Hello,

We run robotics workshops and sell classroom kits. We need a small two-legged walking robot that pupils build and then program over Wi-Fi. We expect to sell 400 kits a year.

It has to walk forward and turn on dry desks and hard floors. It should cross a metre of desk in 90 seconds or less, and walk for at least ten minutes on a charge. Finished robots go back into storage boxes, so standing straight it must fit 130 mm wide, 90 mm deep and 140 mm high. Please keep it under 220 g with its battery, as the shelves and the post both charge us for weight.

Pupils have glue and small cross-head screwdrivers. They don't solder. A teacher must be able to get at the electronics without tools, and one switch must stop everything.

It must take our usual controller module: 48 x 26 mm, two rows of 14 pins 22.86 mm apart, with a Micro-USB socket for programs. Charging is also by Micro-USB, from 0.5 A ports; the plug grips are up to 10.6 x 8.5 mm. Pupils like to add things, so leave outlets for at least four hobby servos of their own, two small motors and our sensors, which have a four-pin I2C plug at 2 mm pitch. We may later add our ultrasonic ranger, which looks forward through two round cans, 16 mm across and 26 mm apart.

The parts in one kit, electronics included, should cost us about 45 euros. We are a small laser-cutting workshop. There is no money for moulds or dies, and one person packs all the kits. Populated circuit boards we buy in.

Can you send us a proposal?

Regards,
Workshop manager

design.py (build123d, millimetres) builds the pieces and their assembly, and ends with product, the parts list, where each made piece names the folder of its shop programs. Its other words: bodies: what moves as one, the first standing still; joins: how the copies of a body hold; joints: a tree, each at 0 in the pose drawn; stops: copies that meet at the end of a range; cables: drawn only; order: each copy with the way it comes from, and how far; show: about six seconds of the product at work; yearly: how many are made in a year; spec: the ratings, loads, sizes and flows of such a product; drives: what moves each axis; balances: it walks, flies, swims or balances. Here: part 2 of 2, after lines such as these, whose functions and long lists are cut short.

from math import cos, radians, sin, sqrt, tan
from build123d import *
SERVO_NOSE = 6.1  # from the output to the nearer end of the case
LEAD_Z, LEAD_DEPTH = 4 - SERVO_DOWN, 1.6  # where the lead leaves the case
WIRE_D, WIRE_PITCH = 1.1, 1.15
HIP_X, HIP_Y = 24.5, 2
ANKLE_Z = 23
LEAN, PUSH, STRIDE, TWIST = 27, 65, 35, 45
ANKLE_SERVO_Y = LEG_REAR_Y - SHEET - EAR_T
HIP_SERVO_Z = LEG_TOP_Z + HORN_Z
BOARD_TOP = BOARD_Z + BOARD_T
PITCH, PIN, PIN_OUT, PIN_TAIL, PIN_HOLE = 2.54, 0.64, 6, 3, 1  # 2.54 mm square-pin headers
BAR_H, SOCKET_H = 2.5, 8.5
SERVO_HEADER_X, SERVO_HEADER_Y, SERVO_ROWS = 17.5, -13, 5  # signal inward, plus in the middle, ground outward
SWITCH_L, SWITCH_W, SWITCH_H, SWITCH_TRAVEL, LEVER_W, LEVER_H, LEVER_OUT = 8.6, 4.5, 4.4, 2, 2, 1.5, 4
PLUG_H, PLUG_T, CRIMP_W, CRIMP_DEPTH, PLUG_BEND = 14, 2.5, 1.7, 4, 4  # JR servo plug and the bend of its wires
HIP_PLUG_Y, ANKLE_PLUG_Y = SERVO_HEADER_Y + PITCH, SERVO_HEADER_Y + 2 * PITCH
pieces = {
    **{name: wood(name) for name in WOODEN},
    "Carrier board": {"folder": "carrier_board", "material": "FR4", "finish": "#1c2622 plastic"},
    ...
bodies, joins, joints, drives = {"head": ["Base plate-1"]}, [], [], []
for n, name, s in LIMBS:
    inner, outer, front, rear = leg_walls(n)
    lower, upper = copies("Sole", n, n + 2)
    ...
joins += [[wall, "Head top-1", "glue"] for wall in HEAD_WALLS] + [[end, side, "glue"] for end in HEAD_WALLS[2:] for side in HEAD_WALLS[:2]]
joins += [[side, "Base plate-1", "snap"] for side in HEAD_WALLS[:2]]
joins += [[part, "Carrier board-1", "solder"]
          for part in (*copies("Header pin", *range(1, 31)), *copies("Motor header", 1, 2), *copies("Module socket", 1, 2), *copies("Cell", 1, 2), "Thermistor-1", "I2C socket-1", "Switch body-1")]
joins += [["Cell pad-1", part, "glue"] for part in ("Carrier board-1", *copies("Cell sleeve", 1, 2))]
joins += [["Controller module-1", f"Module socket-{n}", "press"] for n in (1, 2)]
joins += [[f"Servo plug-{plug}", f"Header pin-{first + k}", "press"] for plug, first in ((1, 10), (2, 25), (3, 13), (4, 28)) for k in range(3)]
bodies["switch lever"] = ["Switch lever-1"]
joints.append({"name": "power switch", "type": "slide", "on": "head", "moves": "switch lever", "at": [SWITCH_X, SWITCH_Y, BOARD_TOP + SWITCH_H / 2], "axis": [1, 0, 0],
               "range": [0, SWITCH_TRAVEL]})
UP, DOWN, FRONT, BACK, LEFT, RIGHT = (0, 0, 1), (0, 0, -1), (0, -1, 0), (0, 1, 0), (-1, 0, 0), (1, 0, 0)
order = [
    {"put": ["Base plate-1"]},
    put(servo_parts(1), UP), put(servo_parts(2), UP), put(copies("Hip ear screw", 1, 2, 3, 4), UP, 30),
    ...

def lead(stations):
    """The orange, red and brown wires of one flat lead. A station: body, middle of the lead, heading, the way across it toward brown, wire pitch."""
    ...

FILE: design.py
def on(body, *rows):
    return [(body, *row, WIRE_PITCH) for row in rows]


def into_plug(s, y, heading):
    """The last bend under the head's top, and the crimps in the plug."""
    x, top, out = s * SERVO_HEADER_X, BOARD_TOP + BAR_H + PLUG_H, (s, 0, 0)
    bend = [((x, y - heading * PLUG_BEND * (1 - cos(a)), top + PLUG_BEND * sin(a)), (0, heading * sin(a), -cos(a))) for a in map(radians, (90, 45, 0))]
    return [("head", at, way, out, PITCH) for at, way in (*bend, ((x, y, top - CRIMP_DEPTH), DOWN))]


def hip_lead(s):
    """From the servo's front end up past the board's edge; the left one takes a half twist."""
    x, y, z = s * HIP_X, HIP_Y - SERVO_NOSE, HIP_SERVO_Z - LEAD_Z
    return lead(on("head", ((x, y + 1, z), FRONT, RIGHT), ((x, y - 2, z), FRONT, RIGHT), ((x, -14, 86), (0, -0.4, 1), RIGHT),
                   ((s * 25, -17.5, 96), (0, -0.3, 1), RIGHT if s > 0 else BACK), ((s * 22.5, -20, 108), (-s * 0.45, 0, 1), (s, 0, 0)))
                + into_plug(s, HIP_PLUG_Y, 1))


def ankle_lead(s, name, under_leg, between_legs):
    """Down out of the servo, up between the legs and through the base plate, over the hip servo and round the board's edge."""
    x, y, z = s * HIP_X, ANKLE_SERVO_Y + LEAD_Z, ANKLE_Z - SERVO_NOSE
    return lead(on(f"{name} leg", ((x, y, z + 1), DOWN, RIGHT), ((x, y, z - 2), DOWN, RIGHT), *under_leg)
                + on("head", *between_legs, ((s * 20, 12.5, 88), (s, -0.5, 0.7), (s, 0, -1)), ((s * 26, 8, 100), (0, -0.3, 1), (s, 0, 0)),
                     ((s * 21, 3, 113), (-s * 0.7, -0.7, 0.8), (s, 0, 0)))
                + into_plug(s, ANKLE_PLUG_Y, -1))


LEFT_BEND = (((-22.9, 5.6, 11), (1, 0, -1), RIGHT), ((-19, 5.6, 9.4), RIGHT, UP))
RIGHT_BEND = (((23, 5.7, 10.6), (-0.8, 0, -1), (1, 0.6, -0.8)), ((19, 6, 7.7), (-1, 0.1, -0.4), (0.2, 1, -0.5)))
LEFT_LOOP = (((-12.5, 6, 12.5), (1, 0.05, 0.75), UP), ((-1, 7, 19.5), (1, 0.1, 0.65), (0, -1, 0.5)),
             ((6, 8, 26.5), (1, 0.25, 1.3), FRONT), ((9.5, 10, 35.5), (0, 0.3, 1), (0.5, -1, 0)), ((7, 16, 53.5), (0, 0.4, 1), (0.5, -1, 0)),
             ((8, 19, 62), (0, 0.2, 1), (0.5, -1, 0)), ((6, 21.5, 70), (-0.6, 0.4, 1), FRONT), ((-8, 20, 80), (-1, -0.5, 0.6), (0, -1, -1)))
RIGHT_LOOP = (((14, 7, 6.8), (-1, 0.25, 0), BACK), ((10, 8.5, 8.8), (-1, 0.45, 1), (0.5, 1, 0)), ((8.2, 11, 15), (-0.12, 0.35, 1), (1, 1, 0)),
              ((7, 14.5, 28), (-0.2, 0.2, 1), RIGHT), ((2, 17.5, 46), (-0.1, 0.15, 1), RIGHT), ((4, 19, 62), (0.15, 0, 1), RIGHT),
              ((9, 17, 77), (0.7, -0.25, 1), RIGHT))

# Supply rails, all on the carrier board:
#   VBUS    5 V, 0.5 A from the rear Micro-USB socket into a step-up charger: 0.3 A, 4.2 V a cell, with balancing, thermistor, end of charge and a lamp
#   VPACK   two cells in series, 7.4 V (5.8 to 8.4), 250 mAh, 3.75 A; at most 2.9 A are drawn, with four servos stalled on spent cells
#           a 5 A fuse, and a protector that opens at 4.28 V or 2.9 V on either cell or near 5 A; after a spent cell it stays open until the charger is plugged in
#   VSERVO  4.8 V, 3.5 A from a step-down converter of 5 A, for the servos (4 x 0.7 = 2.8 A) and the motor outputs
#   V5      5 V, 0.3 A from a second step-down converter and a diode, for the controller module alone, which makes 3.3 V for itself and the I2C socket
#   The slide switch stops both converters: it is the robot's stop and cuts every drive and the controller
# Each servo holds its motor, H-bridge and potentiometer (0.7 A stalled); its lead brings ground (brown), VSERVO (red) and the module's 50 Hz pulse (orange):
#   left hip: J1 row 4    left ankle: J1 row 5    right hip: J2 row 4    right ankle: J2 row 5
# There are no brakes, fans or outer sensors; six servo rows, two motor outputs and the I2C socket are spare.
# The leads are 250 long as sold; what is left of them lies folded in the head and is left out
cables = [*hip_lead(-1), *hip_lead(1), *ankle_lead(-1, "left", LEFT_BEND, LEFT_LOOP), *ankle_lead(1, "right", RIGHT_BEND, RIGHT_LOOP)]


def pose(left_ankle, right_ankle, hips, seconds):
    return {"move": {"left ankle": left_ankle, "right ankle": right_ankle, "left hip": hips, "right hip": hips}, "seconds": seconds}


product = {
    "name": "Laser-cut wooden biped robot",
    "yearly": 400,
    "pieces": pieces,
    "bodies": bodies,
    "joins": joins,
    "joints": joints,
    "stops": [{"joint": "power switch", "at": end, "between": ["Switch lever-1", "Switch body-1"]} for end in (0, SWITCH_TRAVEL)],
    "drives": drives,
    "balances": True,
    "cables": cables,
    "order": order,
    "show": [
        pose(0, 0, STRIDE, 0.4),  # both soles slide into a stride
        pose(-PUSH, -LEAN, STRIDE, 0.5), pose(0, -LEAN, -STRIDE, 0.8), pose(0, 0, -STRIDE, 0.5),  # onto the right foot, left foot forward, down
        pose(LEAN, PUSH, -STRIDE, 0.5), pose(LEAN, 0, STRIDE, 0.8), pose(0, 0, STRIDE, 0.5),  # onto the left foot, right foot forward, down
        pose(-PUSH, -LEAN, STRIDE, 0.5), pose(LEAN, -LEAN, TWIST, 0.5), pose(LEAN, -LEAN, -TWIST, 0.8), pose(0, 0, 0, 0.7),  # a twist on one foot
    ],
    "spec": {"grams": 175, "size": [115, None, 120], "volts": 7.4},
}
